Small and medium plants that fill bags, cartons and drums still stack pallets by hand. The work injures backs and limits the filling line. They need a floor-standing palletizing robot arm that takes a load from a conveyor, keeps it level, turns it to suit the layer and sets it on a pallet a quarter turn away.

The arm works indoors, in product dust, at 0 to 40 °C, for two shifts a day inside a fence. Its drives' control cabinet stands apart. On loss of power the load must stay where it is. If the control fails at full speed with full load, the base swing and the arm must come to rest without harm to the machine.

The buyers compare offers closely, so this is a middle-priced product. The maker is a general machinery builder with its own fabrication, machining, finishing and assembly. It has the usual suppliers of castings, forgings, mouldings, stock metal, drives, electrics and standard parts.

| Need | Target or limit |
|---|---|
| Load, gripper included | 120 kg |
| Reach, base swing axis to tool axis | at least 2,200 mm |
| Vertical travel of the tool face at 1,500 mm from the swing axis | at least 1,500 mm |
| Base swing | at least 280° in all |
| Rate with full load, pallet a quarter turn away | 400 loads an hour |
| Mass without load | at most 1,200 kg, for the plants' lifting gear |
| Foot | stands on existing plinths, 800 x 800 mm on top |
| Supply | 380 V three-phase, about 5 kW when running; air at 6 bar to the gripper |
| Gripper face | ISO 9409-1-100-6-M8 |
| Volume | 120 a year |

**Design reasoning**

**What 120 kg at arm's length asks**

The load sets the shoulder. The wrist pivot stands up to 1,958 mm ahead of it, and the levelling linkage takes the load's offset from that pivot, so the load alone gives 120 × 9.81 × 1.96 = 2,300 N m. Arms and drives bring this to an estimated 6,050 N m with the arm far out and low. The elbow sees an estimated 2,650 N m. At 400 loads an hour a cycle lasts 9 s, gripping included.

**Keeping the load level without a motor**

A driven wrist pivot would have to hold the load 255 mm ahead of it, 300 N m, and about 120 N m of wrist weight. That is 420 N m all the time, from a fifth drive. The load only ever needs to be level, so two passive parallelograms do it, joined by a triangle on the elbow. They hold without power.

The linkage has a price. The front crank is 230 forward and 300 up, so the parallelogram lies flat when the forearm rises to atan(300/230) = 52.5°. The forearm is therefore held to 15° above level. There the rod's lever is still 230 mm, and it carries 420/0.23 = 1.8 kN at rest. The rear rod carries at most 420/0.159 = 2.6 kN at rest, with the upper arm 40° back. A 40 mm square tube with 4 mm walls buckles only at some 145 kN. A crank 300 forward and 230 up would lie flat at 37.5°, which the forearm would almost reach if shoulder and elbow ran away together.

**Where the elbow motor sits**

An elbow motor at the base would need a drive crank, a third rod and more bearings about the shoulder. On the elbow itself, motor and reducer weigh 62 kg and cost the shoulder up to 62 × 9.81 × 1.10 = 670 N m. I accept that for the shorter parts list.

A counterweight would relieve the shoulder. Balancing 6,050 N m at 1 m takes 617 kg, and even half of that takes a 1,080 kg robot past 1,200 kg. So there is none. A hydraulic shoulder would need 6,050 N m × 1.29 rad/s = 7.8 kW ready at any moment, which sits badly with a 5 kW supply. A servo motor draws such power only for the second of a lift.

**Arms that fold past each other**

The upper arm is 1,175 mm between axes, the forearm 1,285. The forearm lies in the plane of the swing axis and the upper arm beside it, with 50 mm between their faces, so they fold to 19° without meeting.

At 120 a year, castings would need patterns for a few large shapes. Rectangular hollow sections welded to tube drums need jigs but no patterns. The upper arm is 250 x 100 with 14 mm walls, the forearm 200 x 150 with 8 mm, both S355.

Starting and stopping the swing works the upper arm hardest, across its thin side. There ±4,900 N m on a section modulus of 264 cm³ gives a range of 37 MPa. With local bending at the drum I estimate 39 MPa at the weld roots, against a fatigue limit of 41. The tubes are therefore butt welded on backing that stays in, and the weld toes are ground.

**Four drives**

All four are bought servo motors with brakes and cycloidal reducers, whose main bearings also carry the links. Motor torque is taken at 80% efficiency.

- Shoulder: 48 N m × 201 × 0.8 = 7,700 N m. The reducer allows 6,400 at 6 rpm, against 6,050 needed. The brake holds 72 × 201 = 14,500.
- Elbow: 25.5 × 161 × 0.8 = 3,280 N m. The reducer allows 3,000, against 2,650. The brake holds 7,080.
- Waist: 25.5 × 189 × 0.8 = 3,860 N m. The reducer allows 3,130 at 15 rpm. A 7.4 s cycle asks an estimated peak of 4,900, which is the drive's limit. The estimated tilting moment is 7,650 N m at rest and 14,000 at the shoulder's peak, against 20,500 allowed.
- Tool: 4.8 × 81 × 0.8 = 311 N m. A load 1 m square has 20 kg m². Turning it 90° in 1.6 s takes about 50 N m.

**Base and foot**

A rolled column of 508 mm diameter and 12 mm wall surrounds the 440 mm waist reducer. The foot plate is 720 mm square, with eight M20 anchors. At 14,000 N m the outermost anchor pulls 14,000 × 0.377/0.57 = 9.3 kN when the arm points away from it, with the robot's weight ignored.

**Fits cut after welding**

Plates are laser, plasma or flame cut, and tubes sawn. Each weldment is stress relieved before its seats are cut, because weld distortion would otherwise go straight into the reducers. The arm drives' seat rings and discs start at 25 mm and are faced to 22. Three of the four keep a full rim for the weld; the elbow's ring is welded in grooves instead. Shafts and pins are turned from 42CrMo4 and ground. The motor spacers and the tool adapter are aluminium.

**Running past the limits**

The waist and shoulder meet polyurethane buffers 2° past their limits, and the elbow 1° or 2° past. The large buffers then give up to 40 mm. The waist brings an estimated 1,900 J to a buffer rated at 2,300.

The linkage cannot bear a stop. A fail-safe switch in the wrist instead cuts the drives when the forearm reaches 16° above level. By estimate it then stands by 27°, short of the 52.5° at which the linkage flattens.

**Leads through the waist and over the wrist**

The leads pass the hollow waist reducer in one loose harness, 1,050 mm long between its clamps. 160° over 1.05 m is 152° a metre, where torsion-rated leads bear 180. Conduits loop over the shoulder, and one goes on round the elbow. At the wrist pivot a soft sleeve hangs in a loop. Air and signals end in the wrist's far side, and the gripper brings its own slack for the tool axis.

**Assembly and service**

The waist reducer is hung under the turntable, which is lowered onto the column. The carrier's screws go in from below, through a hand hole. Shoulder drive, upper arm, elbow drive, forearm, triangle, wrist and rods follow in that order. A gauge pin sets each axis to zero. The encoders' battery comes out on its own hatch with the cabinet's cables in place. Each reducer has a fill and a drain plug.

**Check against the brief**

- Load, 120 kg: met for the elbow's torque, not shown for the shoulder's, missed for the life of the upper arm's welds. The shoulder's estimated 6,050 N m come within 6% of its reducer's 6,400, before the arm grows. The shoulder reducer is allowed only 4,900 N m at 15 rpm, so fast work at full reach with full load shortens its life. Torque and life over two shifts a day are to be worked out, and a larger reducer fitted if they fall short. The upper arm's weld roots have little fatigue reserve, an estimated 39 MPa against 41, so their life is to be tested. The tube must be deeper across its thin side, until they see at most 41/1.35 = 30 MPa; it must grow away from the forearm, as the elbow's stops fill the gap between them. The conduits' loops over the shoulder run close past the arm's drum and must move out with it, so their new path is to be worked out too. The tool reducer's tilting load depends on the gripper and is to be confirmed.
- Reach: met, 2,423 mm.
- Vertical travel at 1,500 mm: met, about 1,700 mm, from 477 to 2,181 above the floor.
- Swing: met, 320°.
- Rate: to be tested. The planned moves take 7.4 s and leave 1.6 s for gripping, with the waist at its peak torque.
- Mass: met by estimate. The pieces add up to about 1,080 kg, more than the 970 kg first assumed. To be weighed with the changes below.
- Foot: met, 720 mm square. The outer anchors stand 80 mm from the plinth's edge, which its concrete must allow. They must be bonded anchors approved for that edge, and hold through a stop on the shoulder's buffer, which pulls them, and on the waist's, which shears them.
- Supply: 380 V and 6 bar met; 5 kW to be tested.
- Gripper face: met for the rim, bolt circle, threads, centring bore and dowel, with five more M8 holes between the standard ones. The flange is turned to the standard's 125 mm, since at 120 a gripper could centre only in the bore.
- Volume: not shown. No made piece needs a mould or die, but the shop's hours for 120 a year are to be worked out.
- Dust and temperature: pivots and reducers have lip seals; to be tested.
- Power loss: met by calculation for the arm; both arm brakes hold more than twice the weight. The gripper must also hold without power and air, which the buyer is to confirm.
- Control failure: missed if the shoulder's or the elbow's motor pushes on or the arm runs at the floor, else to be tested. The shoulder's buffer has almost no reserve, an estimated 2,290 J with the arm's fall against 2,300, and the elbow's has little, 800 J against 850. The motors could add 11,000 × 0.04/0.232 = 1,900 J at the shoulder and 6,000 × 0.025/0.197 = 760 J at the elbow, so both stops need larger buffers, and room for them. The shoulder's must be soft enough to tilt the waist's bearings with less than the 39,000 N m allowed in an emergency stop. At the waist the motor could add 4,900 × 0.04/0.505 = 390 J, which fills that buffer to an estimated 2,290 J of 2,300; this is to be tested. How far such a stop, 120,000 × 0.505 = 60,600 N m, tilts the shoulder's and elbow's reducers is to be worked out against their limits. If shoulder and elbow ran away together, the forearm would stop just under 37.5° above level, some 52.5 − 37.5 = 15° short of the linkage's dead centre. Only the controller keeps the flange off the floor: upper arm 70° forward and forearm 71° down would put it at 805 + 402 − 1,215 − 113 = −121 mm. A separate safety-rated height limit is needed. The waist stops cannot be adjusted to a narrower cell. Moving them would only turn the 320°, so each way needs a further stop that bolts on at several angles. Its fixing to the deck, for the buffer's 120 kN, is to be worked out.
- Cost: not costed; parts and labour are to be priced against rival offers before release.

The model below still lacks the deeper upper arm, the larger buffers, the further waist stops and the height limit. Its release waits for all four, and for the open sums and tests above. The anchors are settled plinth by plinth.

design.py (build123d, millimetres) builds the pieces and their assembly, and ends with product, the parts list, where each made piece names the folder of its shop programs. Its other words: bodies: what moves as one, the first standing still; joins: how the copies of a body hold; joints: a tree, each at 0 in the pose drawn; loops: pins that close a linkage; couples: gears, screws, belts and cables; cables: drawn only; order: each copy with the way it comes from, and how far; show: about six seconds of the product at work; stands: false if it is held, hung or bolted down; mounted: what a wall, door or bench holds; yearly: how many are made in a year; spec: the ratings, loads, sizes and flows of such a product; drives: what moves each axis; tools: tool points with their payload. Part 1 of 4:

FILE: design.py
"""Four-axis palletizing robot for 120 kg, welded from plate and tube, with two levelling parallelograms."""

from functools import cache
from math import asin, atan2, cos, degrees, hypot, radians, sin, sqrt, tan
from types import SimpleNamespace as Sizes

from build123d import *


def polar(radius, angle, centre=(0, 0)):
    return centre[0] + radius * cos(radians(angle)), centre[1] + radius * sin(radians(angle))


def plus(a, b):
    return a[0] + b[0], a[1] + b[1]


def ring(count, circle, start=0, centre=(0, 0)):
    """Evenly spaced places on a bolt circle."""
    return [polar(circle / 2, start + 360 * k / count, centre) for k in range(count)]


def corners(width, height, centre=(0, 0)):
    return [plus(centre, (sx * width / 2, sy * height / 2)) for sx, sy in ((1, 1), (-1, 1), (-1, -1), (1, -1))]


# ---------------------------------------------------------------- axes, as (x, z)
TABLE_Z = 450                                  # top of the turntable
SHOULDER = (210, TABLE_Z + 355)
UPPER_ARM, LEAN = 1175, 27.3                   # length, degrees back from upright
FOREARM, DIP = 1285, 42.8                      # length, degrees below level
REAR_CRANK, FRONT_CRANK = (-400, 230), (230, 300)
TOOL_AHEAD = 255
ELBOW = polar(UPPER_ARM, 90 + LEAN, SHOULDER)
WRIST = polar(FOREARM, -DIP, ELBOW)
SHOULDER_RANGE = [round(LEAN - 40, 1), round(LEAN + 70, 1)]   # 40 degrees back to 70 forward of upright
ELBOW_RANGE = [-1, 85.5]                       # with the upper arm upright, 71 degrees below level to 15 above
WAIST_RANGE = [-160, 160]
FOREARM_TOP = 15                               # degrees above level, in any pose

# ---------------------------------------------------------------- fits and threads
FIT = 0.04                                     # comes off every pilot and slip fit
PRESS = 0.025                                  # an N7 seat is so much under its bearing's outer ring
SLIP = 0.2                                     # a spacer's bore over its shaft
LEAD = 1                                       # lead-in chamfer
BREAK = 0.4                                    # cut edges that a hand meets are broken by so much, and drawn sharp
WELD_GAP = 0.08                                # between a cut edge and a round wall; the welder dresses and bridges up to 1 mm, drawn nearly shut
CLAMP_GAP = 0.3                                # a shaft ends short of the stack that it clamps
PITCH = {3: 0.5, 4: 0.7, 5: 0.8, 6: 1, 8: 1.25, 10: 1.5, 12: 1.75, 14: 2, 16: 2}
TAP_DRILL = {3: 2.5, 4: 3.3, 5: 4.2, 6: 5, 8: 6.8, 10: 8.5, 12: 10.2, 14: 12, 16: 14}
CLEAR = {3: 3.4, 4: 4.5, 5: 5.5, 6: 6.6, 8: 9, 10: 11, 12: 13.5, 14: 15.5}
HEAD = {3: 5.5, 4: 7, 5: 8.5, 6: 10, 8: 13, 10: 16, 12: 18, 14: 21}
KEY = {3: 2.5, 4: 3, 5: 4, 6: 5, 8: 6, 10: 8, 12: 10, 14: 12}
SINK = 2.24                                    # ISO 10642 head, in diameters
RUN_OUT = 3                                    # pitches that a blind hole is drilled past its thread
DRILL_POINT = 0.3                              # in diameters
PLUG = Sizes(d=10, pitch=1, length=8)          # DIN 906 grease plug
ELBOW_DRAIN = Sizes(d=9, r=20, z=8, angle=120)
VENT = 6                                       # lets a closed weldment breathe
BLANK = 25                                     # plate that seat rings and discs are faced from
DISC = 22                                      # seat rings and output discs
LAND = 4                                       # a seat is faced so much wider than what lies on it, and its rim is left for the weld
ROOT = Sizes(gap=2, land=30, face=0.5, run_out=10)   # of the arms' butt welds: a short land in each wide wall sets the gap and is melted out
BACKING = Sizes(t=3, lap=18)                   # lines the tube behind each root and stays in
WELD_GROOVE = 6                                # 45 degrees, on both edges of the elbow's seat ring
ZERO_PIN = 8                                   # a gauge pin enters two reamed holes when its axis is at zero
WASHER = Sizes(od=24, bore=13, t=2.5)          # ISO 7089, under the motor screws

# ---------------------------------------------------------------- bought units
SERVO_180 = dict(frame=180, flange=16, notch=57, pilot=114.3, pilot_h=3, circle=200, bolt=12, shaft=35, shaft_l=65, key=(10, 8, 45), tap=8, ribs=13, rib=8.5,
                 journal=40, bearing=(80, 18), brake_bay=72, end_cap=12, cover=(104, 52), fins=36, socket=35, brake_socket=16, signal=22)
SHOULDER_SERVO = Sizes(**SERVO_180, length=275, stator=164, rotor=112, brake=(145, 48), kg=35,
                       name="AC servo motor 180 frame 7.5 kW 48 N m at 1500 rpm, 3000 rpm at most, 380 V with 24 V 72 N m brake, absolute encoder and thermal protector")
ARM_SERVO = Sizes(**SERVO_180, length=260, stator=150, rotor=96, brake=(124, 44), kg=26,
                  name="AC servo motor 180 frame 4 kW 25.5 N m at 1500 rpm, 3000 rpm at most, 380 V with 24 V 44 N m brake, absolute encoder and thermal protector")
TOOL_SERVO = Sizes(frame=100, flange=10, notch=32, pilot=95, pilot_h=3, circle=115, bolt=8, shaft=19, shaft_l=35, key=(6, 6, 20), tap=5, ribs=7, rib=8, stator=84, rotor=50,
                   journal=20, bearing=(47, 14), brake=(70, 20), brake_bay=36, end_cap=6, cover=(64, 36), fins=0, socket=28, signal=22,
                   length=135, name="AC servo motor 100 frame 1.5 kW 4.8 N m 380 V with 24 V 8 N m brake, absolute encoder and thermal protector", kg=5.6)
MOTOR_CLOCK, ELBOW_CLOCK = 6, 25               # degrees, seen from behind each motor
WAIST_MOTOR_X = -150
COVER_SCREW = Sizes(size=4, length=20, circle=112, notch=14, ear=15)
TIE_SCREW = Sizes(size=6, well=13, places=ring(4, 184, 59))

# Cycloidal reducers, z toward the motor. flange, pins, spur: (top, bottom); nose and face: ends of case and carrier
# Dowels: (place, diameter, length, z of the lower end)
WAIST_RV = Sizes(od=440, spigot=372, top=5, flange=(0, -60), nose_d=380, nose=-110, face=-122, race=336, journal=286, width=20, hold=-3, pins=(-32, -80), pin=12, spur=(8, -1), bore=89,
                 crank_r=105, crank=34, sun=112, pilot=120, pilot_h=8, seal=(383, 3), face_ring=(130, 3), case_bolts=ring(16, 410, 11.25), case_bolt=14, out_bolts=ring(12, 250, 15), out_bolt=14,
                 case_dowel=((205, 0), 10, 80, -16), out_dowel=((125, 0), 10, 24, -134),
                 ratio=189, kg=(37, 25, 3.2, 6.5, 0.9, 0.9), name="hollow cycloidal reducer 440 mm 189:1, 3130 N m at 15 rpm, tilting moment 20500 N m, 39000 in an emergency stop")
SHOULDER_RV = Sizes(od=330, spigot=284, top=-0.1, flange=(-DISC, -82), nose_d=284, nose=-108, face=-123, race=258, journal=218, width=16, hold=-19, pins=(-42, -80), pin=10, spur=(-6, -17), bore=44,
                    crank_r=68, crank=30, sun=30, pilot=100, pilot_h=5, seal=(271, 3), face_ring=(110, 3), case_bolts=ring(16, 304, 11.25), case_bolt=10, out_bolts=ring(16, 186, 11.25), out_bolt=14,
                    case_dowel=(polar(152, 45), 8, 60, -37), out_dowel=((93, 0), 10, 24, -135),
                    ratio=201, kg=(22, 18.8, 1.8, 4.4, 1.1, 0.84), name="cycloidal reducer 330 mm 201:1, 4900 N m at 15 rpm, 6400 at 6 rpm")
ELBOW_RV = Sizes(od=280, spigot=236, top=-0.1, flange=(-DISC, -80), nose_d=222, nose=-94, face=-110, race=206, journal=172, width=14, hold=-19, pins=(-38, -70), pin=8, spur=(-6, -17), bore=44,
                 crank_r=54, crank=26, sun=30, pilot=100, pilot_h=5, seal=(221, 3), face_ring=SHOULDER_RV.face_ring, case_bolts=ring(16, 256, 11.25), case_bolt=10, out_bolts=ring(12, 134, 15), out_bolt=14,
                 case_dowel=((128, 0), 8, 60, -37), out_dowel=((67, 0), 10, 24, -122),
                 ratio=161, kg=(16.2, 10.3, 1.1, 2.1, 0.65, 0.84), name="cycloidal reducer 280 mm 161:1 3000 N m")
TOOL_RV = Sizes(od=159, spigot=124, top=28, flange=(28, 0), nose_d=124, nose=-25, face=-37, race=114, journal=94, width=9, hold=26, pins=(14, -6), pin=5, spur=(35, 28), bore=22,
                crank_r=28, crank=12, sun=16, pilot=40, pilot_h=4, seal=(123, 2), face_ring=None, case_bolts=ring(12, 142, 15), case_bolt=6, out_bolts=ring(6, 81, 15), out_bolt=8,
                case_dowel=(polar(71, 30), 6, 50, -12), out_dowel=(polar(38, 45), 6, 16, -45),
                ratio=81, kg=(2.7, 2.5, 0.22, 0.38, 0.1, 0.13), name="cycloidal reducer 159 mm 81:1 400 N m")
MESH = 0.2
PINS = 40
# Input gears: hub over the motor shaft, then the pinion; reach is from the motor's flange to the pinion's end
WAIST_GEAR = Sizes(hub=55, start=7, pinion=48, width=20, reach=86, screw=30, servo=ARM_SERVO)   # module 1.5: its tips, 51 across, pass the seal clear
ARM_GEAR = Sizes(hub=55, start=7, pinion=30, width=15, reach=103, screw=45, servo=ARM_SERVO)
TOOL_GEAR = Sizes(hub=30, start=6, pinion=16, width=12, reach=51, screw=20, servo=TOOL_SERVO)

# Bearings stand back to back, two in each pivot
ROD_BEARING = Sizes(bore=35, od=62, width=14, name="angular-contact ball bearing 7007 35x62x14", grams=150)
PIVOT_BEARING = Sizes(bore=50, od=80, width=20, cup=15.5, track=(68, 76.5), cage=2, name="tapered roller bearing 32010 50x80x20", grams=380)
CUP_RING = Sizes(bore=73, t=4)                 # backs a cup, and keeps the circlip clear of the cage
CONE_SPACER = Sizes(od=57, guide=79, guide_l=40)   # passes inside the cages; the wrist's is guided by the bore
GEAR_BEARING = Sizes(bore=100, od=125, width=13, name="sealed deep-groove ball bearing 61820-2RS 100x125x13, greased for life", grams=310)
GEAR_FLOAT = 1                                 # end play of its outer ring, which slides in the turntable
ROD_CIRCLIP = Sizes(bore=62, t=2, groove=65, slot=2.15, band=5.3, lug=7.3)                                           # DIN 472
PIVOT_CIRCLIP = Sizes(bore=80, t=2.5, groove=83.5, slot=2.65, band=7, lug=8.5)                                       # DIN 472
ROD_SEAL, PIVOT_SEAL, GEAR_SEAL, TOOL_SEAL, TUBE_SEAL = (45, 62, 7), (60, 80, 8), (55, 72, 8), (30, 47, 7), (85, 105, 10)   # DIN 3760, drawn at the size of their bores
TUBE_RING, DRAIN_RING = (105, 2), (16, 2)
CASE_CORD = 3.5                                # the O-rings under the arms' motor plates bridge the relief
SQUEEZED = 0.78                                # depth of an O-ring's groove, in cords
CONDUIT, LOOP_CONDUIT = 25, 18.5               # corrugated polyamide, with bores of 20 and 14.3
CLIP = Sizes(height=17, tall=32, ring=32, width=20, foot=5, screw_at=23)
HARNESS, SLEEVE = 34, 20                       # soft braided sleeves, in which the leads twist through the waist and bend over the wrist
HARNESS_RING = 42                              # carries the harness and lets it turn
CLAMP = Sizes(squeeze=1, band=3, width=20, tab=2, reach=16)   # DIN 3016; reach: from the sleeve to the screw

# ---------------------------------------------------------------- base
FOOT = Sizes(side=720, t=20, corner=20, hole=440, anchor=22, anchor_at=(640, 400))        # M20 anchors
DECK = Sizes(length=710, width=550, t=30, gap=15)
TABLE = Sizes(length=740, width=610, t=30, recess=3, circle=340)
TABLE_BOLTS = [polar(TABLE.circle / 2, way * (64 + 32 * k)) for k in range(3) for way in (1, -1)]
UNDER_BOLTS = [polar(TABLE.circle / 2, way * angle) for angle in (20, 156) for way in (1, -1)]   # from below, under the pedestal and the motor
HOIST = Sizes(thread=16, plug=16, at=[(x, y) for x in (335, -220) for y in (270, -270)])   # for four DIN 580 eye bolts under a spreader; plugged flush in service
WAIST_ZERO = (-150, 250)
DECK_Z = TABLE_Z - TABLE.t - DECK.gap - DECK.t
COLUMN = Sizes(od=508, wall=12, height=DECK_Z - FOOT.t, window=(52, 126), corner=25)      # window: degrees, height; corner: radius in both openings
COLUMN_ID = COLUMN.od - 2 * COLUMN.wall
HAND_HOLE = Sizes(toward=90, window=(50, 140), cover=(60, 164), t=3, screws=(55, 110))      # to the waist's drain, screws and clips; degrees and height
GUSSET = Sizes(out=180, up=220, t=12, toe=20)
GEAR_RING = Sizes(od=446, t=48, pilot=440, pilot_h=4, step=10, room=280, lobe=68, thread=22, case_thread=24, blank=50)
WAIST_Z = TABLE_Z - TABLE.t + TABLE.recess - GEAR_RING.t
WAIST_SEAT = Sizes(t=27, blank=30)
SEAT_Z = WAIST_Z + WAIST_RV.face - WAIST_SEAT.t
CABLE_TUBE = Sizes(od=85, bore=75, collar=106, collar_t=8, below=1, press=0.06, play=0.1)
GROMMET_GROOVE = Sizes(bore=CABLE_TUBE.bore, groove=77, slot=3, z=15)
BOX = Sizes(w=250, h=150, wall=8, r=16, z=120, reach=320)                                 # socket box
BOX_FRAME = Sizes(w=286, h=186, t=10, corner=8, screws=[(x, y) for x in (-125, 0, 125) for y in (-83, 83)])
SOCKET_PLATE_T = 6
SOCKET = Sizes(t=5, height=29, depth=20, lever=57)                                        # bulkhead housings
POWER_SOCKET = Sizes(cut=(35, 86), holes=(32, 103), flange=(43, 113), poles=(3, 7), pole=4, at=(-94, 0))       # size 16B
SIGNAL_SOCKET = Sizes(cut=(35, 65), holes=(32, 83), flange=(43, 93), poles=(6, 7), pole=2, at=(-12, 0))        # size 10B
BOARD = Sizes(w=66, h=76, t=1.6, corner=2, plug_x=-24, cell=(17, 25), holes=(56, 66), at=(74, 14), lift=10, standoff=4.2)
HATCH = Sizes(w=95, h=105, t=5, screws=(80, 90), play=2)
AIR = Sizes(thread=14, pitch=1.5, hose=8, at=(48, -52))
EARTH = Sizes(at=(92, -48), washer=0.7, lug=0.8, barrel=(-11, 0), barrel_l=10)
SHELF = Sizes(x=-160, y=-172, width=40, t=6, z=108, clamp=(-170, -70), heading=-70, ring=20, earth=130)   # in the column; for the harness and the frame's earth

# ---------------------------------------------------------------- turntable
TOWER = Sizes(t=15, half=112, height=477, heel=-362, head=-200, front=82, window=(-272, -26, 97))
FAR_TOWER = Sizes(t=20, y=117, front=-75)      # ends short of the conduits and the shoulder's lug
TOWER_TOP = Sizes(rear=-209, width=230, t=20, near=-120, access=22)
ANCHOR = Sizes(t=15, blank=16, spot=46, r=45, heel=12, toe=206, toe_h=41)                 # t: under the spot face for the pin
PEDESTAL = Sizes(half=160, t=15, web=90, near=-92, land=3)
SHOULDER_DRUM = Sizes(od=377, wall=10, near=-118, far=112)
SHOULDER_Y = 27                                # inner face of the motor plate
MOTOR_PLATE = Sizes(t=27, blank=32, thread=17, pilot_h=3, relief=0.4, lip=58, floor=4, recess=4, shoulder_od=325, elbow_od=274)
MOTOR_SEAT = Sizes(d=168, deep=2, bore=104, screw=10, screws=ring(4, 140, 45))            # the waist motor's, sunk in the turntable after welding
WAIST_PLATE = Sizes(t=22, blank=30, side=180, boss=164, boss_h=4, sunk=(17, 11))          # stands in that seat on its boss
BRIDGE = Sizes(t=6, near=-80, far=88, h=92, arch=(100, 40), wing=(58, 175), clamp=66, clips=((-68, 82), (76, 120), (76, 140)))   # over the cable tube; clips: (y, height) for J2, J4 and J3
SPACER = Sizes(side=180, t=58, bore=80, corner=20)

# ---------------------------------------------------------------- arms
UPPER_TUBE = Sizes(w=250, h=100, wall=14, r=21, y=175)
FORE_TUBE = Sizes(w=200, h=150, wall=8, r=16)
ARM_DRUM = Sizes(od=377, wall=20, near=117, far=229)
RIM_RING = Sizes(t=15, bore=230, y=223, groove=9, hole=12)                                # backs the drum under the arm's far wall
ELBOW_DRUM = Sizes(od=299, wall=8, near=100, far=250, tube_wall=12)
FORE_DRUM = Sizes(od=245, wall=10, near=-80, far=80)
ELBOW_Y = 172                                  # inner face of the motor plate
DIAPHRAGM = Sizes(t=6, clip=12, hole=40, upper=(262, UPPER_ARM - 205), fore=(193, FOREARM - 100))
UPPER_CLIPS, FAR_CLIPS, FORE_CLIPS = (520, 740, 960), (650, 960), (190, 745, 1220)
UPPER_CLIP_Y, FORE_CLIP_Y = -8, -10            # the wrist's conduit, from the middle of each tube
FAR_ROW = 50                                   # the elbow's conduit, on the far wall of the upper arm
LOOP_FEET = Sizes(at=(25, 250), apart=34, heading=10)                                     # the two loops over the shoulder start on the turntable
LOOP_HEADS = [((225, 70), 40), ((232, -25), 20)]                                          # and end on the arm's far wall: place and degrees off its length
STUB_RING = Sizes(t=18, blank=20, bore=160, y=-12)
STUB = Sizes(flange=204, flange_t=15, step=116, step_t=8, pilot_h=4, play=0.15, bolts=ring(8, 182, 22.5), bolt=10)
WRIST_BOSS = Sizes(od=110, half=92, seat=62)
WRIST_LOOP = Sizes(half=80, splay=5)           # the sleeve hangs from cheek to cheek, and its clamps turn its legs outward by so many degrees
GUARD = Sizes(t=6, w=170, angle=72, clamp=(65, WRIST_LOOP.half))                          # rounds the forearm's open end under the leads; clamp: degrees, toward the near side

# ---------------------------------------------------------------- linkage
TRIANGLE = Sizes(t=20, y=-104, bar=45, tip=55)
HUB = Sizes(od=132, length=70, y=-38)
HUB_CAP = Sizes(od=106, t=5, crown=80, crown_t=3, screws=ring(6, 93))
HUB_WASHER = Sizes(od=62, t=8, screw=12)
EYE = Sizes(od=90, length=48, gap=3)
ROD_CAP = Sizes(t=6, screws=ring(8, 78))
CAP_LIP = Sizes(h=2, wall=5)
ROD = Sizes(w=40, h=40, wall=4, r=6)
PIN = Sizes(spigot=30, spigot_l=13, screw=10, collar=80, collar_t=6, shim=1)
PIN_WASHER = Sizes(od=44, t=7)
SEAL_ROOM = 1                                  # beside a lip seal

# ---------------------------------------------------------------- wrist
CHEEK = Sizes(t=15, half=110, r=68, front=354, foot=152, brow=240, crown=((275, 346, 45), (184, 346, 45)))   # crown: the near cheek's top, round the front rod's pin
FLOOR = Sizes(t=20, rear=147, spot=164, spot_t=6, drain_circle=204)
NOSE = Sizes(t=12, knee=6, top=225)
RIB = Sizes(t=12, x=155, top=62, lug=(40, 86, 110), clamp=(WRIST_LOOP.half, 95))
SERVICES = Sizes(air=(188, 25), socket=(218, 40), gland=(200, -20), thread=16, pitch=1.5, access=24)   # in the far cheek: the gripper's air and signals, the level switch's lead, and a way to the grease plug
WRIST_CAP = Sizes(od=95, t=10, screws=ring(4, 78), far_t=25, far_bore=67, far_top=3)
LOCK_NUT = Sizes(thread=45, pitch=1.5, od=65, t=15, proud=2, relief=(42.6, 3), thread_l=18)   # GUK 45
TOOL_ADAPTER = Sizes(height=50, flange_t=12, body=131, room=104, room_h=12, lip=34, seal_z=20)
TOOL_FLANGE = Sizes(od=125, t=22, centring=63, centring_t=6, circle=100, dowel=8, sunk=10, drain=14)   # ISO 9409-1-100-6-M8, with five more M8 between
DOWEL_SLOT = Sizes(length=8, deep=9)           # for the carrier's dowel; radial, so that the pilot alone centres the flange
TOOL_Z = WRIST[1] - CHEEK.r + FLOOR.t - FLOOR.spot_t

# ---------------------------------------------------------------- overrun stops
OVERRUN = 2                                    # degrees from the controller's limit to the buffer
SHUT_OVERRUN = 1                               # the folding elbow's, so that it stops with the forearm short of the shoulder drum
# Buffers give half their height. At full speed, reach and load, with their rotors, the waist brings 1,900 J, the shoulder 1,255 and the elbow 590
BUFFER = Sizes(d=80, h=80, thread=12, stud=18, name="polyurethane buffer 80x80, 92 Shore A, 2300 J at 120 kN, with M12 stud")
PAD = Sizes(length=80, w=40, h=50, base=6, screw=8, screws=[(-24, 0), (24, 0)], name="polyurethane block buffer 80x40x50 on a steel base, 92 Shore A, 850 J at 72 kN")
STOP_PLATE = 80                                # the waist's stops and the shoulder's back stop are cut from it
WAIST_STOP = Sizes(radius=505, z=370, flank=45, wing=(110, 35), relief=6, inner=462, outer=548, root=350, back=50)
SHOULDER_LUG = Sizes(t=60, face=40, inner=196, tip=270, near=35, root=(122, 212), heel=10)   # face: ahead of the radius
FORWARD_STOP = (232, 70)                       # behind the shoulder under the tower's top, and y
BACK_STOP = Sizes(along=265, y=170, length=110, crest=30)
SHUT_STOP, OPEN_STOP = (460, -47), (197, -91)  # the faces of the elbow's buffers: radius and angle
STOP = Sizes(w=60, d=80, h=45, hole_z=25, thread=18)
LUG = Sizes(root=55, h=45, width=80, mitre=30)
EAR = Sizes(t=25, root=(25, -50), land=6)      # root: degrees on the drum
# The level switch looks through the wrist's far cheek at a vane on the forearm, and enables the drives only while it sees it
SWITCH = Sizes(r=82, thread=18, pitch=1, length=55, gap=2.5, socket=12, nut=(24, 4))
VANE = Sizes(t=8, inner=68, outer=96, rising=FOREARM_TOP + 1, falling=80)   # degrees above and below level at which its ends pass the switch


# ================================================================ sketches and features
def section(*steps):
    """Half section of a round piece about Z, from (diameter, z) corners."""
    with BuildSketch(Plane.XZ) as sketch:
        Polygon(*[(d / 2, z) for d, z in steps], align=None)
    return sketch.sketch


def outline(*points):
    """A polygon; a corner given as (x, y, radius) is rounded."""
    with BuildSketch() as sketch:
        Polygon(*[p[:2] for p in points], align=None)
        for x, y, radius in [p for p in points if len(p) == 3]:
            fillet(sketch.vertices().sort_by_distance((x, y, 0))[0], radius)
    return sketch.sketch


def drill(places, d, z=0, depth=None, up=False):
    """Holes that enter at height z, downward unless up; through if no depth is given."""
    with Locations(*[Pos(x, y, z) * Rot(180 * up, 0, 0) for x, y in places]):
        Hole(d / 2, depth)


def pocket(places, d, z0, z1):
    with Locations(*[(x, y, (z0 + z1) / 2) for x, y in places]):
        Cylinder(d / 2, abs(z1 - z0), mode=Mode.SUBTRACT)


def tap(places, size, z, depth, way=-1):
    """Blind tapped holes that enter at height z."""
    pocket(places, size, z, z + way * depth)
    pocket(places, TAP_DRILL[size], z, z + way * (depth + RUN_OUT * PITCH[size]))


def dowel_hole(dowel, z0=None, z1=None):
    """Reamed; through if no heights are given."""
    place, d, *_ = dowel
    if z0 is None:
        drill([place], d)
    else:
        pocket([place], d, z0, z1)


def dowel_ends(dowel):
    *_, length, low = dowel
    return low, low + length


def radial(radius, angle, z):
    """On a round wall, its Z pointing outward."""
    return Rot(0, 0, angle) * Pos(radius, 0, z) * Rot(0, 90, 0)


def sink(places, size, z):
    with Locations(*[(x, y, z) for x, y in places]):
        CounterSinkHole(CLEAR[size] / 2, SINK * size / 2, counter_sink_angle=90)


def mouth(d, z, way=-1):
    """Two corners of a section: the lead-in of a bore that enters at z."""
    return [(d + 2 * LEAD, z), (d, z + way * LEAD)]


def tip(d, z, way=-1):
    """Two corners of a section: the lead-in of a shaft that ends at z and runs on in that way."""
    return [(d - 2 * LEAD, z), (d, z + way * LEAD)]


def tube(od, bore, z0, z1):
    with BuildPart() as piece:
        revolve(section((bore, z0), (od, z0), (od, z1), (bore, z1)), Axis.Z)
    return piece.part


def hollow_section(s, x):
    """A rectangular hollow section across X."""
    with BuildSketch(Plane.YZ.offset(x)) as sketch:
        RectangleRounded(s.w, s.h, s.r)
        RectangleRounded(s.w - 2 * s.wall, s.h - 2 * s.wall, s.r - s.wall, mode=Mode.SUBTRACT)
    return sketch.sketch


def saw_cut(s, od):
    """How far from a drum's axis a coped tube is sawn, so that its tips keep a land."""
    return round(sqrt((od / 2 + WELD_GAP) ** 2 - (s.w / 2 - 1.5) ** 2), 1)


def weld_cut(s, od):
    """How far from a drum's axis an arm's tube is sawn: its narrow walls end a root gap short of the drum, whose curve makes their groove."""
    return round(sqrt((od / 2 + ROOT.gap) ** 2 - (s.w / 2 - s.wall - 1) ** 2), 1)


def gap_arc(od):
    """Radius of the middle of a root gap's cut, and the angle at which it starts beside the land."""
    radius = od / 2 + ROOT.gap - ROOT.run_out
    return radius, degrees((ROOT.land / 2 + sqrt(2 * ROOT.gap * ROOT.run_out)) / radius)


def root_gap(od):
    radius, first = gap_arc(od)
    with BuildSketch() as sketch:
        for start in (first, -90):
            with BuildLine(mode=Mode.PRIVATE):
                middle = CenterArc((0, 0), radius, start, 90 - first)
            SlotArc(middle, 2 * ROOT.run_out)
    return sketch.sketch


def weld_end(s, od, x=0, turn=0):
    """Copes a tube's end to a drum about x, bevels its wide walls at 45 degrees, and opens the root."""
    seat, bevel, top = od + 2 * WELD_GAP, s.wall - ROOT.face, s.h / 2
    groove = section((0, -top), (seat + 2 * bevel, -top), (seat, bevel - top), (seat, top - bevel), (seat + 2 * bevel, top), (0, top))
    revolve(Pos(x, 0) * groove, Axis((x, 0, 0), (0, 0, 1)), mode=Mode.SUBTRACT)
    extrude(Pos(x, 0) * Rot(0, 0, turn) * root_gap(od), s.h, both=True, mode=Mode.SUBTRACT)


def inside(drum):
    """Outside diameter of a disc that is welded into this drum."""
    return drum.od - 2 * drum.wall - 2 * WELD_GAP


def carrier_land(rv):
    return rv.journal + 8 + LAND


def motor_bolts(servo, clock=0, centre=(0, 0)):
    return ring(4, servo.circle, 45 + clock, centre)


# ================================================================ base
FOOT_ANCHORS = corners(*FOOT.anchor_at) + corners(*FOOT.anchor_at[::-1])


def make_foot_plate():
    with BuildPart() as piece:
        with BuildSketch():
            RectangleRounded(FOOT.side, FOOT.side, FOOT.corner)
            Circle(FOOT.hole / 2, mode=Mode.SUBTRACT)
        extrude(amount=FOOT.t)
        drill(FOOT_ANCHORS, FOOT.anchor)
    return piece.part


WINDOW_Z = BOX.z - FOOT.t
COVER_SCREWS = corners(*HAND_HOLE.screws)      # (degrees, z) from the cover's middle


def make_column():
    """Rolled from plate; the window for the cables faces -X."""
    with BuildPart() as piece:
        revolve(section((COLUMN_ID, 0), (COLUMN.od, 0), (COLUMN.od, COLUMN.height), (COLUMN_ID, COLUMN.height)), Axis.Z)
        for toward, (angle, height) in ((180, COLUMN.window), (HAND_HOLE.toward, HAND_HOLE.window)):
            with BuildSketch(Plane.XY.offset(WINDOW_Z)):
                Polygon((0, 0), polar(COLUMN.od, toward - angle / 2), polar(COLUMN.od, toward + angle / 2), align=None)
            extrude(amount=height / 2, both=True, mode=Mode.SUBTRACT)
            fillet(piece.edges(Select.LAST).filter_by(GeomType.LINE).filter_by(Plane.XY), COLUMN.corner)
        with Locations(*[radial(COLUMN.od / 2, HAND_HOLE.toward + angle, WINDOW_Z + z) for angle, z in COVER_SCREWS]):
            Hole(3, COLUMN.wall + 2)
    return piece.part


def make_column_cover():
    """Rolled to lie on the column; its middle faces +X."""
    (angle, height), od = HAND_HOLE.cover, COLUMN.od + 2 * HAND_HOLE.t
    with BuildPart() as piece:
        with BuildSketch():
            Circle(od / 2)
            Circle(COLUMN.od / 2, mode=Mode.SUBTRACT)
            Polygon((0, 0), polar(od, -angle / 2), polar(od, angle / 2), align=None, mode=Mode.INTERSECT)
        extrude(amount=height / 2, both=True)
        with Locations(*[radial(od / 2, *at) for at in COVER_SCREWS]):
            Hole(CLEAR[6] / 2, HAND_HOLE.t + 2)
    return piece.part


def make_gusset():
    with BuildPart() as piece:
        extrude(outline((0, 0), (GUSSET.out, 0), (GUSSET.out, GUSSET.toe), (GUSSET.toe, GUSSET.up), (0, GUSSET.up)), GUSSET.t)
    return piece.part


def make_deck():
    with BuildPart() as piece:
        with BuildSketch():
            Rectangle(DECK.length, DECK.width)
            Circle(COLUMN_ID / 2, mode=Mode.SUBTRACT)
        extrude(amount=DECK.t)
        drill([WAIST_ZERO], ZERO_PIN)
    return piece.part


PILOT_FLOOR = WAIST_SEAT.t - WAIST_RV.pilot_h - 1
WAIST_SEAT_STEP = PILOT_FLOOR - CABLE_TUBE.collar_t


def make_waist_seat():
    """The waist reducer stands on its land alone: the carrier's pilot ends clear of the floor and of the cable tube's collar, which has a seat of its own."""
    t, rim, od, land = WAIST_SEAT.t, WAIST_SEAT.blank, COLUMN_ID - 2 * WELD_GAP, carrier_land(WAIST_RV)
    with BuildPart() as piece:
        revolve(section((CABLE_TUBE.od, 0), (od, 0), (od, rim), (land, rim), (land, t), *mouth(WAIST_RV.pilot, t), (WAIST_RV.pilot, PILOT_FLOOR),
                        *mouth(CABLE_TUBE.collar, PILOT_FLOOR), (CABLE_TUBE.collar, WAIST_SEAT_STEP), *mouth(CABLE_TUBE.od, WAIST_SEAT_STEP)), Axis.Z)
        drill(WAIST_RV.out_bolts, CLEAR[WAIST_RV.out_bolt])
        dowel_hole(WAIST_RV.out_dowel)
        drill([WAIST_DRAIN], PLUG.d)
        pocket([WAIST_DRAIN], DRAIN_SEAT[0], t, t - DRAIN_SEAT[1])
    return piece.part


WAIST_DRAIN, DRAIN_SEAT = polar(85, 90), (sum(DRAIN_RING) + 0.2, SQUEEZED * DRAIN_RING[1])
CABLE_TUBE_L = TABLE_Z - CABLE_TUBE.below - SEAT_Z
TUBE_GROOVE = Sizes(d=TUBE_RING[0] - TUBE_RING[1], w=1.4 * TUBE_RING[1], z=WAIST_SEAT_STEP + CABLE_TUBE.collar_t / 2)


def make_cable_tube():
    """Pressed into the waist seat up to its collar, whose rim takes the O-ring."""
    c, g, low = CABLE_TUBE, TUBE_GROOVE, WAIST_SEAT_STEP
    spigot, collar = c.od + c.press, c.collar - c.play
    with BuildPart() as piece:
        revolve(section(*mouth(c.bore, 0, 1)[::-1], *tip(spigot, 0, 1), (spigot, low), (collar, low), (collar, g.z - g.w / 2), (g.d, g.z - g.w / 2), (g.d, g.z + g.w / 2), (collar, g.z + g.w / 2),
                        (collar, PILOT_FLOOR), (c.od, PILOT_FLOOR), *tip(c.od, CABLE_TUBE_L)[::-1], *mouth(c.bore, CABLE_TUBE_L)), Axis.Z)
        pocket([(0, 0)], GROMMET_GROOVE.groove, GROMMET_GROOVE.z, GROMMET_GROOVE.z + GROMMET_GROOVE.slot)
    return piece.part


def clamp_axis(d):
    """Where a sleeve lies in its clamp: beside the screw, and above the foot."""
    return d / 2 + CLAMP.reach, (d - CLAMP.squeeze) / 2 + CLAMP.band


SHELF_SCREWS = [SHELF.clamp, (SHELF.ring, SHELF.y)]
FRAME_EARTH = (SHELF.x, SHELF.earth)


def make_cable_shelf():
    with BuildPart() as piece:
        with BuildSketch():
            with Locations((SHELF.x, 0)):
                Rectangle(SHELF.width, COLUMN.od)
            with Locations((0, SHELF.y)):
                Rectangle(COLUMN.od, SHELF.width)
            Circle(COLUMN_ID / 2 - WELD_GAP, mode=Mode.INTERSECT)
        extrude(amount=SHELF.t)
        drill(SHELF_SCREWS + [FRAME_EARTH], 6)
    return piece.part


def make_socket_box():
    with BuildPart() as piece:
        extrude(hollow_section(BOX, saw_cut(BOX, COLUMN.od)), BOX.reach - saw_cut(BOX, COLUMN.od))
        drill([(0, 0)], COLUMN.od + 2 * WELD_GAP, BOX.h, 2 * BOX.h)
    return piece.part


def make_socket_frame():
    with BuildPart() as piece:
        with BuildSketch():
            RectangleRounded(BOX_FRAME.w, BOX_FRAME.h, BOX_FRAME.corner)
            RectangleRounded(BOX.w - 2 * BOX.wall, BOX.h - 2 * BOX.wall, BOX.r - BOX.wall, mode=Mode.SUBTRACT)
        extrude(amount=BOX_FRAME.t)
        drill(BOX_FRAME.screws, 6)
    return piece.part


SOCKET_SCREWS = [p for s in (POWER_SOCKET, SIGNAL_SOCKET) for p in corners(*s.holes, s.at)]
HATCH_SCREWS = corners(*HATCH.screws, BOARD.at)


def make_socket_plate():
    with BuildPart() as piece:
        with BuildSketch():
            RectangleRounded(BOX_FRAME.w, BOX_FRAME.h, BOX_FRAME.corner)
            for s in (POWER_SOCKET, SIGNAL_SOCKET):
                with Locations(s.at):
                    RectangleRounded(*s.cut, 2, mode=Mode.SUBTRACT)
            with Locations(BOARD.at):
                RectangleRounded(BOARD.w + 2 * HATCH.play, BOARD.h + 2 * HATCH.play, BOARD.corner + HATCH.play, mode=Mode.SUBTRACT)
        extrude(amount=SOCKET_PLATE_T)
        drill(BOX_FRAME.screws, CLEAR[6])
        drill(SOCKET_SCREWS + HATCH_SCREWS, 4)
        drill([AIR.at], AIR.thread)
        drill([EARTH.at], 6)
    return piece.part


def make_battery_hatch():
    """Comes away with the board, so that the cell is changed with the cabinet's cables in place."""
    with BuildPart() as piece:
        with BuildSketch():
            RectangleRounded(HATCH.w, HATCH.h, 5)
        extrude(amount=HATCH.t)
        drill(corners(*HATCH.screws), CLEAR[4])
        drill(corners(*BOARD.holes), BOARD.standoff)
    return piece.part


def make_battery_board():
    with BuildPart() as piece:
        with BuildSketch():
            RectangleRounded(BOARD.w, BOARD.h, BOARD.corner)
        extrude(amount=BOARD.t)
        drill(corners(*BOARD.holes), 3.2)
        drill([plus(BOARD.cell, at) for at in ((6, -2.75), (-6, -49.23))], 2.64)   # for the rivets of a Keystone 2460 AA holder
    return piece.part


# ================================================================ turntable
WAIST_MOTOR = (WAIST_MOTOR_X, 0)
WAIST_MOTOR_BOLTS = motor_bolts(ARM_SERVO, centre=WAIST_MOTOR)
MOTOR_SEAT_SCREWS = [plus(WAIST_MOTOR, at) for at in MOTOR_SEAT.screws]
SUNK = (24, 15)                                # counterbore for M14
TABLE_FILL = polar(130, 112)
TUBE_HOLE = CABLE_TUBE.od + 4
# The steps of the turntable's bore, from below, as (diameter, z)
GEAR_SEAT = (GEAR_BEARING.od + FIT / 2, TABLE.recess + GEAR_BEARING.width + GEAR_FLOAT)
GEAR_RELIEF = (GEAR_BEARING.od - 8, GEAR_SEAT[1] + 1)
TUBE_SEAL_SEAT = (TUBE_SEAL[1], GEAR_RELIEF[1] + TUBE_SEAL[2])
TABLE_CLIP_SCREWS = [polar(LOOP_FEET.apart / 2 + CLIP.screw_at, LOOP_FEET.heading + side, LOOP_FEET.at) for side in (-90, 90)]


def make_turntable():
    """Every fit is cut from below. The threads go through, and their screws are sealed."""
    t, g = TABLE.t, GEAR_RING
    with BuildPart() as piece:
        Box(TABLE.length, TABLE.width, t, align=(Align.CENTER, Align.CENTER, Align.MIN))
        revolve(section((0, 0), *mouth(g.pilot, 0, 1), (g.pilot, TABLE.recess), *mouth(GEAR_SEAT[0], TABLE.recess, 1), GEAR_SEAT, (GEAR_RELIEF[0], GEAR_SEAT[1]), GEAR_RELIEF,
                        *mouth(TUBE_SEAL_SEAT[0], GEAR_RELIEF[1], 1), TUBE_SEAL_SEAT, (TUBE_HOLE, TUBE_SEAL_SEAT[1]), (TUBE_HOLE, t), (0, t)), Axis.Z, mode=Mode.SUBTRACT)
        pocket([WAIST_MOTOR], MOTOR_SEAT.d, t - MOTOR_SEAT.deep, t)
        pin_bore(WAIST_MOTOR, t - MOTOR_SEAT.deep, MOTOR_SEAT.bore)
        drill(TABLE_BOLTS, CLEAR[WAIST_RV.case_bolt])
        drill(UNDER_BOLTS, WAIST_RV.case_bolt)
        dowel_hole(WAIST_RV.case_dowel)
        drill(MOTOR_SEAT_SCREWS, MOTOR_SEAT.screw)
        drill([TABLE_FILL], PLUG.d)
        drill(TABLE_CLIP_SCREWS, 6)
        drill(HOIST.at, HOIST.thread)
        drill([WAIST_ZERO], ZERO_PIN)
    return piece.part


def make_gear_ring():
    """Houses the centre gear; the lobe takes the pinion. Its top lies above the grease and is bedded with flange sealant"""
    g, rv = GEAR_RING, WAIST_RV
    with BuildPart() as piece:
        revolve(section(*mouth(rv.spigot, 0, 1)[::-1], (g.od, 0), (g.od, g.t - g.pilot_h), (g.pilot - FIT, g.t - g.pilot_h), *tip(g.pilot - FIT, g.t)[::-1], (g.room, g.t), (g.room, g.step),
                        (rv.spigot, g.step)), Axis.Z)
        drill([WAIST_MOTOR], g.lobe)
        tap(TABLE_BOLTS, rv.case_bolt, g.t, g.thread)
        drill(UNDER_BOLTS, CLEAR[rv.case_bolt])
        pocket(UNDER_BOLTS, SUNK[0], g.step, g.step + SUNK[1])
        tap(rv.case_bolts, rv.case_bolt, 0, g.case_thread, 1)
        dowel_hole(rv.case_dowel)
    return piece.part


BRIDGE_SCREWS = [(clamp_axis(HARNESS)[0], BRIDGE.clamp), *[plus(at, (0, way * CLIP.screw_at)) for at, way in zip(BRIDGE.clips, (-1, -1, 1))]]


def make_harness_bridge():
    """Holds the harness on the waist's axis, clear of the cable tube; the conduits start on it."""
    b, (span, clear), (wing, top) = BRIDGE, BRIDGE.arch, BRIDGE.wing
    with BuildPart() as piece:
        extrude(outline((b.near, 0), (-span / 2, 0), (-span / 2, clear, 10), (span / 2, clear, 10), (span / 2, 0), (b.far, 0), (b.far, top, 6), (wing, top, 6), (wing, b.h, 6), (b.near, b.h, 6)), b.t)
        drill(BRIDGE_SCREWS, 6)
    return piece.part


SHOULDER_UP = SHOULDER[1] - TABLE_Z
DRUM_SEAT = SHOULDER_DRUM.od / 2 + WELD_GAP


def make_near_tower_plate():
    left, right, high = TOWER.window
    with BuildPart() as piece:
        with BuildSketch():
            add(outline((TOWER.heel, 0), (left, 0), (left, high, 4), (right, high, 8), (right, 0), (TOWER.front, 0), (TOWER.front, TOWER.height), (TOWER.head, TOWER.height)))
            with Locations((SHOULDER[0], SHOULDER_UP)):
                Circle(DRUM_SEAT, mode=Mode.SUBTRACT)
        extrude(amount=TOWER.t)
    return piece.part


def make_far_tower_plate():
    with BuildPart() as piece:
        extrude(outline((TOWER.heel, 0), (FAR_TOWER.front, 0), (FAR_TOWER.front, TOWER.height), (TOWER.head, TOWER.height)), FAR_TOWER.t)
    return piece.part


def tangent_cut(near, far):
    """A flat bar runs toward the shoulder drum, its faces near and far from the drum's axis: how far short of the axis its mitred end's middle lies, and the mitre."""
    mitre = round(degrees(asin((near + far) / 2 / DRUM_SEAT)))
    return round((DRUM_SEAT - (near + far) / 2 * sin(radians(mitre))) / cos(radians(mitre)), 1), mitre


TOP_Z = TABLE_Z + TOWER.height
TOP_CUT = tangent_cut(TOP_Z - SHOULDER[1], TOP_Z + TOWER_TOP.t - SHOULDER[1])
TOP_LENGTH = SHOULDER[0] - TOP_CUT[0] - TOWER_TOP.rear
TOP_Y = TOWER_TOP.near + TOWER_TOP.width / 2
TOP_ACCESS = [(x - TOWER_TOP.rear, TOP_Y - y) for x, y in WAIST_MOTOR_BOLTS if x > WAIST_MOTOR_X]   # for a driver on the waist motor's front screws
TOP_BUFFER = (SHOULDER[0] - FORWARD_STOP[0] - TOWER_TOP.rear, TOP_Y - FORWARD_STOP[1])
WEB_CUT = tangent_cut(PEDESTAL.half - PEDESTAL.t, PEDESTAL.half)
WEB_LENGTH = SHOULDER_UP - WEB_CUT[0]


def mitred_bar(length, t, width, mitre):
    """Flat bar along X, its thickness along Y; the face at +Y is the longer one."""
    slant = t / 2 * tan(radians(mitre))
    with BuildPart() as piece:
        extrude(outline((0, -t / 2), (length - slant, -t / 2), (length + slant, t / 2), (0, t / 2)), width / 2, both=True)
    return piece.part


def make_tower_top():
    with BuildPart() as piece:
        add(mitred_bar(TOP_LENGTH, TOWER_TOP.t, TOWER_TOP.width, TOP_CUT[1]))
        with Locations(*[Pos(x, 0, z) * Rot(-90, 0, 0) for x, z in TOP_ACCESS]):
            Hole(TOWER_TOP.access / 2)
        with Locations(Pos(TOP_BUFFER[0], 0, TOP_BUFFER[1]) * Rot(-90, 0, 0)):
            Hole(BUFFER.thread / 2)
    return piece.part


def make_pedestal_web():
    return mitred_bar(WEB_LENGTH, PEDESTAL.t, PEDESTAL.web, WEB_CUT[1])


def make_pedestal_saddle():
    top = SHOULDER_UP - sqrt(DRUM_SEAT ** 2 - (PEDESTAL.half - PEDESTAL.land) ** 2)
    with BuildPart() as piece:
        with BuildSketch():
            Rectangle(2 * PEDESTAL.half, top, align=(Align.CENTER, Align.MIN))
            with Locations((0, SHOULDER_UP)):
                Circle(DRUM_SEAT, mode=Mode.SUBTRACT)
        extrude(amount=PEDESTAL.t)
    return piece.part


def pin_bore(at, t, d=PIN.spigot):
    """The bore of a pin through a plate of thickness t, entered from the top."""
    with Locations((*at, t)):
        CounterSinkHole(d / 2, d / 2 + LEAD, counter_sink_angle=90)


def make_rod_anchor():
    a, foot = ANCHOR, TOP_Z + TOWER_TOP.t - SHOULDER[1] - REAR_CRANK[1]
    with BuildPart() as piece:
        with BuildSketch():
            add(outline((a.heel, foot), (a.toe, foot), (a.toe, foot + a.toe_h), (a.toe - 34, foot + a.toe_h, 40), polar(a.r, 62), polar(a.r, 242), (a.heel, foot + 28, 25)))
            Circle(a.r)
        extrude(amount=a.blank)
        pocket([(0, 0)], a.spot, a.t, a.blank)
        pin_bore((0, 0), a.t)
    return piece.part


def drum(s):
    return tube(s.od, s.od - 2 * s.wall, 0, s.far - s.near)


def make_shoulder_drum():
    return drum(SHOULDER_DRUM)


def seat_ring(rv, *rim):
    """The reducer's case enters from below, the motor plate lies on top; rim: corners of the lower half of its edge."""
    with BuildPart() as piece:
        revolve(section(*mouth(rv.spigot, 0, 1)[::-1], *rim, *[(d, DISC - z) for d, z in rim[::-1]], (rv.spigot, DISC)), Axis.Z)
        drill(rv.case_bolts, CLEAR[rv.case_bolt])
        dowel_hole(rv.case_dowel)
    return piece.part


def make_shoulder_seat_ring():
    """Its rim keeps the plate's thickness, and takes a fillet of 8 on each side."""
    land, proud = SHOULDER_RV.od + LAND, (BLANK - DISC) / 2
    return seat_ring(SHOULDER_RV, (land, 0), (land, -proud), (inside(SHOULDER_DRUM), -proud))


def make_elbow_seat_ring():
    """Its welds lie in grooves, under the faces."""
    return seat_ring(ELBOW_RV, (inside(ELBOW_DRUM) - 2 * WELD_GROOVE, 0), (inside(ELBOW_DRUM), WELD_GROOVE))


def gear_passage(t):
    """Section of what is bored in a motor plate: the motor's pilot, the seal and the lip under it."""
    m, seal = MOTOR_PLATE, GEAR_SEAL[1]
    return section((0, -m.pilot_h), (m.lip, -m.pilot_h), (m.lip, m.floor), (seal, m.floor), *mouth(seal, t - m.recess)[::-1],
                   (SERVO_180["pilot"], t - m.recess), *mouth(SERVO_180["pilot"], t)[::-1], (0, t))


def fill_plug(clock):
    """Beside the motor spacer, over the grease room."""
    return polar(SPACER.side / 2 + PLUG.d, 90 + clock)


def plate_relief(rv):
    return rv.spigot + 2


def motor_plate(od, rv, clock):
    """It is relieved over the case's spigot, so that the screws always clamp the seat ring. The motor's threads are blind, as the grease lies behind them."""
    m, pilot, relief = MOTOR_PLATE, rv.race - FIT, plate_relief(rv)
    with BuildPart() as piece:
        revolve(section((0, -m.pilot_h), *tip(pilot, -m.pilot_h, 1), (pilot, m.relief), (relief, m.relief), (relief, 0), (od, 0), (od, m.t), (0, m.t)), Axis.Z)
        revolve(gear_passage(m.t), Axis.Z, mode=Mode.SUBTRACT)
        drill(rv.case_bolts, CLEAR[rv.case_bolt])
        dowel_hole(rv.case_dowel)
        tap(motor_bolts(ARM_SERVO, clock), ARM_SERVO.bolt, m.t, m.thread)
        drill([fill_plug(clock)], PLUG.d)
    return piece.part


def make_shoulder_motor_plate():
    return motor_plate(MOTOR_PLATE.shoulder_od, SHOULDER_RV, MOTOR_CLOCK)


def make_elbow_motor_plate():
    return motor_plate(MOTOR_PLATE.elbow_od, ELBOW_RV, ELBOW_CLOCK)


def make_waist_motor_plate():
    """Only its boss touches the turntable. It lies above the grease and is bedded with flange sealant"""
    p, pilot, pilot_h = WAIST_PLATE, MOTOR_SEAT.bore - FIT, MOTOR_PLATE.pilot_h
    with BuildPart() as piece:
        with BuildSketch(Plane.XY.offset(p.boss_h)):
            RectangleRounded(p.side, p.side, 5)
        extrude(amount=p.t - p.boss_h)
        revolve(section((0, -pilot_h), *tip(pilot, -pilot_h, 1), (pilot, 0), (p.boss, 0), (p.boss, p.boss_h), (0, p.boss_h)), Axis.Z)
        revolve(gear_passage(p.t), Axis.Z, mode=Mode.SUBTRACT)
        drill(MOTOR_SEAT.screws, CLEAR[MOTOR_SEAT.screw])
        pocket(MOTOR_SEAT.screws, p.sunk[0], p.t - p.sunk[1], p.t)
        drill(motor_bolts(ARM_SERVO), ARM_SERVO.bolt)
    return piece.part


def make_motor_spacer():
    s, motor = SPACER, ARM_SERVO
    with BuildPart() as piece:
        with BuildSketch():
            RectangleRounded(s.side, s.side, s.corner)
        extrude(amount=s.t)
        revolve(section((0, -motor.pilot_h), *tip(motor.pilot - FIT, -motor.pilot_h, 1), (motor.pilot - FIT, 0), (0, 0)), Axis.Z)
        floor = s.t - MOTOR_PLATE.recess
        revolve(section((0, -motor.pilot_h), (s.bore, -motor.pilot_h), (s.bore, floor), (motor.pilot, floor), *mouth(motor.pilot, s.t)[::-1], (0, s.t)), Axis.Z, mode=Mode.SUBTRACT)
        drill(motor_bolts(motor), CLEAR[motor.bolt])
    return piece.part

# ================================================================ arms
UPPER_SCREWS = [(s, -UPPER_CLIP_Y - CLIP.screw_at) for s in UPPER_CLIPS]
FAR_SCREWS = [(s, FAR_ROW + CLIP.screw_at) for s in FAR_CLIPS]
HEAD_SCREWS = [polar(CLIP.screw_at, angle + 90, at) for at, angle in LOOP_HEADS]
FORE_ZERO = Sizes(radius=320, angle=-10)       # in the forearm's far wall
ELBOW_ZERO = polar(FORE_ZERO.radius, FORE_ZERO.angle - DIP - 90 - LEAN, (UPPER_ARM, 0))
FORE_SCREWS = [(s, -FORE_CLIP_Y - CLIP.screw_at) for s in FORE_CLIPS]


def on_back(s, places):
    """On the wall at +Y of a tube along X."""
    return [Pos(x, s.w / 2, z) * Rot(-90, 0, 180) for x, z in places]


UPPER_ENDS = weld_cut(UPPER_TUBE, ARM_DRUM.od), UPPER_ARM - weld_cut(UPPER_TUBE, ELBOW_DRUM.od)
UPPER_VENTS = [(DIAPHRAGM.upper[0] - 18, 0), (DIAPHRAGM.upper[1] + 18, 0)]


def make_upper_arm_tube():
    start, end = UPPER_ENDS
    with BuildPart() as piece:
        extrude(hollow_section(UPPER_TUBE, start), end - start)
        weld_end(UPPER_TUBE, ARM_DRUM.od)
        weld_end(UPPER_TUBE, ELBOW_DRUM.od, UPPER_ARM, 180)
        with Locations(*on_back(UPPER_TUBE, UPPER_SCREWS)):
            Hole(3, UPPER_TUBE.wall + 2)
        pocket(FAR_SCREWS + HEAD_SCREWS, 6, -UPPER_TUBE.h, 0)
        drill([ELBOW_ZERO], ZERO_PIN)
        drill(UPPER_VENTS, VENT)
    return piece.part


FORE_START = weld_cut(FORE_TUBE, FORE_DRUM.od)


def make_forearm_tube():
    s = FORE_TUBE
    with BuildPart() as piece:
        extrude(hollow_section(s, FORE_START), FOREARM + s.w / 2 - FORE_START)
        with BuildSketch(Plane.XY.offset(-s.h)):
            with Locations((FOREARM, 0)):
                Rectangle(s.w, 2 * s.w, align=(Align.MIN, Align.CENTER))
                Circle(s.w / 2, mode=Mode.SUBTRACT)
        extrude(amount=2 * s.h, mode=Mode.SUBTRACT)
        weld_end(s, FORE_DRUM.od)
        pocket([(FOREARM, 0)], WRIST_BOSS.od + 2 * WELD_GAP, -s.h, s.h)
        pocket([polar(FORE_ZERO.radius, FORE_ZERO.angle)], ZERO_PIN, -s.h, 0)
        with Locations(*on_back(s, FORE_SCREWS)):
            Hole(3, s.wall + 2)
    return piece.part


def lining(s, od):
    """The section of a tube's backing; from the drum's axis, where its legs and the ends of its arc lie, and its inner end."""
    (w, h), r, seat = (size - 2 * s.wall - 2 * WELD_GAP for size in (s.w, s.h)), s.r - s.wall, od / 2 + WELD_GAP
    legs, arc = (sqrt(seat ** 2 - (w / 2 - inset) ** 2) for inset in (BACKING.t, r))
    return Sizes(w=w, h=h, r=r, wall=BACKING.t, seat=seat, legs=legs, arc=arc, end=od / 2 + BACKING.lap)


def backing(s, od):
    """One of two like halves, which are welded into a ring that lies on the drum. Through each bend the edge runs from the arc to the leg."""
    b = lining(s, od)
    y, z, tall = b.w / 2 - b.r, b.h / 2 - b.r, 2 * b.r
    with BuildPart() as piece:
        extrude(hollow_section(b, b.legs), b.end - b.legs)
        split(bisect_by=Plane.XY.offset(WELD_GAP / 2))
        with BuildSketch():
            Circle(b.seat)
            Rectangle(2 * od, 2 * y, mode=Mode.INTERSECT)
        extrude(amount=s.h, mode=Mode.SUBTRACT)
        for side in (1, -1):
            for outward, reach in (((0, 0, 1), b.arc), ((0, side, 0), b.legs)):
                with BuildSketch(Plane((0, side * y, z), (1, 0, 0), Vector(1, 0, 0).cross(Vector(outward)))):
                    Polygon((b.legs - 1, 1), (reach, 1), (reach, tall), (b.legs - 1, tall), align=None)
            loft(ruled=True, mode=Mode.SUBTRACT)
    return piece.part


def make_shoulder_backing():
    return backing(UPPER_TUBE, ARM_DRUM.od)


def make_elbow_backing():
    return backing(UPPER_TUBE, ELBOW_DRUM.od)


def make_forearm_backing():
    return backing(FORE_TUBE, FORE_DRUM.od)


GUARD_R = FORE_TUBE.w / 2 + WELD_GAP
GUARD_SCREW = radial(GUARD_R + GUARD.t, GUARD.clamp[0], GUARD.clamp[1] - clamp_axis(SLEEVE)[0])


def make_lead_guard():
    """Rolled to lie on the forearm's round end, where it covers the top wall's edge; built about the wrist pivot."""
    with BuildPart() as piece:
        with BuildSketch(Plane.XZ):
            with Locations((GUARD_R, 0)):
                Rectangle(GUARD.t, GUARD.w, align=(Align.MIN, Align.CENTER))
        revolve(axis=Axis.Z, revolution_arc=GUARD.angle)
        with Locations(GUARD_SCREW):
            Hole(3, GUARD.t + 2)
    return piece.part


def make_switch_vane():
    v = VANE
    with BuildPart() as piece:
        with BuildSketch():
            Circle(v.outer)
            Circle(v.inner, mode=Mode.SUBTRACT)
            Polygon((0, 0), polar(2 * v.outer, -v.rising), polar(2 * v.outer, v.falling), align=None, mode=Mode.INTERSECT)
        extrude(amount=v.t)
    return piece.part


def diaphragm(s):
    w, h = (size - 2 * s.wall - 2 * WELD_GAP for size in (s.w, s.h))
    with BuildPart() as piece:
        with BuildSketch() as sketch:
            Rectangle(w, h)
            chamfer(sketch.vertices(), DIAPHRAGM.clip)
            Circle(DIAPHRAGM.hole / 2, mode=Mode.SUBTRACT)
        extrude(amount=DIAPHRAGM.t)
    return piece.part


def make_upper_arm_diaphragm():
    return diaphragm(UPPER_TUBE)


def make_forearm_diaphragm():
    return diaphragm(FORE_TUBE)


def make_upper_arm_drum():
    return drum(ARM_DRUM)


RIM_HOLES = ring(4, 2 * hypot(*SHOULDER_RV.case_dowel[0]), 45)   # one lets the gauge pin through, the others drain


def make_rim_ring():
    """The groove for its weld is on top."""
    r, od = RIM_RING, inside(ARM_DRUM)
    with BuildPart() as piece:
        revolve(section((r.bore, 0), (od, 0), (od, r.t - r.groove), (od - 2 * r.groove, r.t), (r.bore, r.t)), Axis.Z)
        drill(RIM_HOLES, r.hole)
    return piece.part


def make_elbow_drum():
    return drum(ELBOW_DRUM)


DRAIN_Y = ELBOW_Y + ELBOW_RV.face - DISC + ELBOW_DRAIN.z


def make_forearm_drum():
    with BuildPart() as piece:
        add(drum(FORE_DRUM))
        with Locations(radial(FORE_DRUM.od / 2, ELBOW_DRAIN.angle, FORE_DRUM.far - DRAIN_Y)):
            Hole(PLUG.d / 2, FORE_DRUM.wall + 2)
    return piece.part


def recess_floor(rv):
    return DISC - rv.pilot_h - 1


def output_disc(housing, rv):
    """The carrier lies on top, on a land inside the welded rim."""
    od, land = inside(housing), carrier_land(rv)
    with BuildPart() as piece:
        revolve(section((0, 0), (od, 0), (od, BLANK), (land, BLANK), (land, DISC), *mouth(rv.pilot, DISC), (rv.pilot, recess_floor(rv)), (0, recess_floor(rv))), Axis.Z)
        drill(rv.out_bolts, CLEAR[rv.out_bolt])
        dowel_hole(rv.out_dowel)
    return piece.part


def make_upper_arm_disc():
    """The plug in the middle drains the grease. At zero the gauge pin passes into the back of the case's dowel hole."""
    with BuildPart() as piece:
        add(output_disc(ARM_DRUM, SHOULDER_RV))
        dowel_hole(SHOULDER_RV.case_dowel)
        drill([(0, 0)], PLUG.d)
    return piece.part


def make_forearm_disc():
    """The stub shaft covers its middle, so the grease drains outward to a plug in the drum."""
    d, rim = ELBOW_DRAIN, inside(FORE_DRUM) / 2
    with BuildPart() as piece:
        add(output_disc(FORE_DRUM, ELBOW_RV))
        with Locations(radial(d.r, -d.angle, d.z), (*polar(d.r, -d.angle), d.z)):
            Cylinder(d.d / 2, rim, align=(Align.CENTER, Align.CENTER, Align.MIN), mode=Mode.SUBTRACT)
            Cone(0, d.d / 2, DRILL_POINT * d.d, align=(Align.CENTER, Align.CENTER, Align.MAX), mode=Mode.SUBTRACT)
    return piece.part


def make_stub_ring():
    """The stub lies on a land inside the welded rim."""
    s, od, land = STUB_RING, inside(FORE_DRUM), STUB.flange + LAND
    with BuildPart() as piece:
        revolve(section((s.bore, 0), (od, 0), (od, s.blank), (land, s.blank), (land, s.t), *mouth(s.bore, s.t)), Axis.Z)
        drill(STUB.bolts, STUB.bolt)
    return piece.part


def circlip_slot(clip, z):
    """Bottom and top of the groove for a circlip that lies from z up."""
    return z - (clip.slot - clip.t) / 2, z + (clip.slot + clip.t) / 2
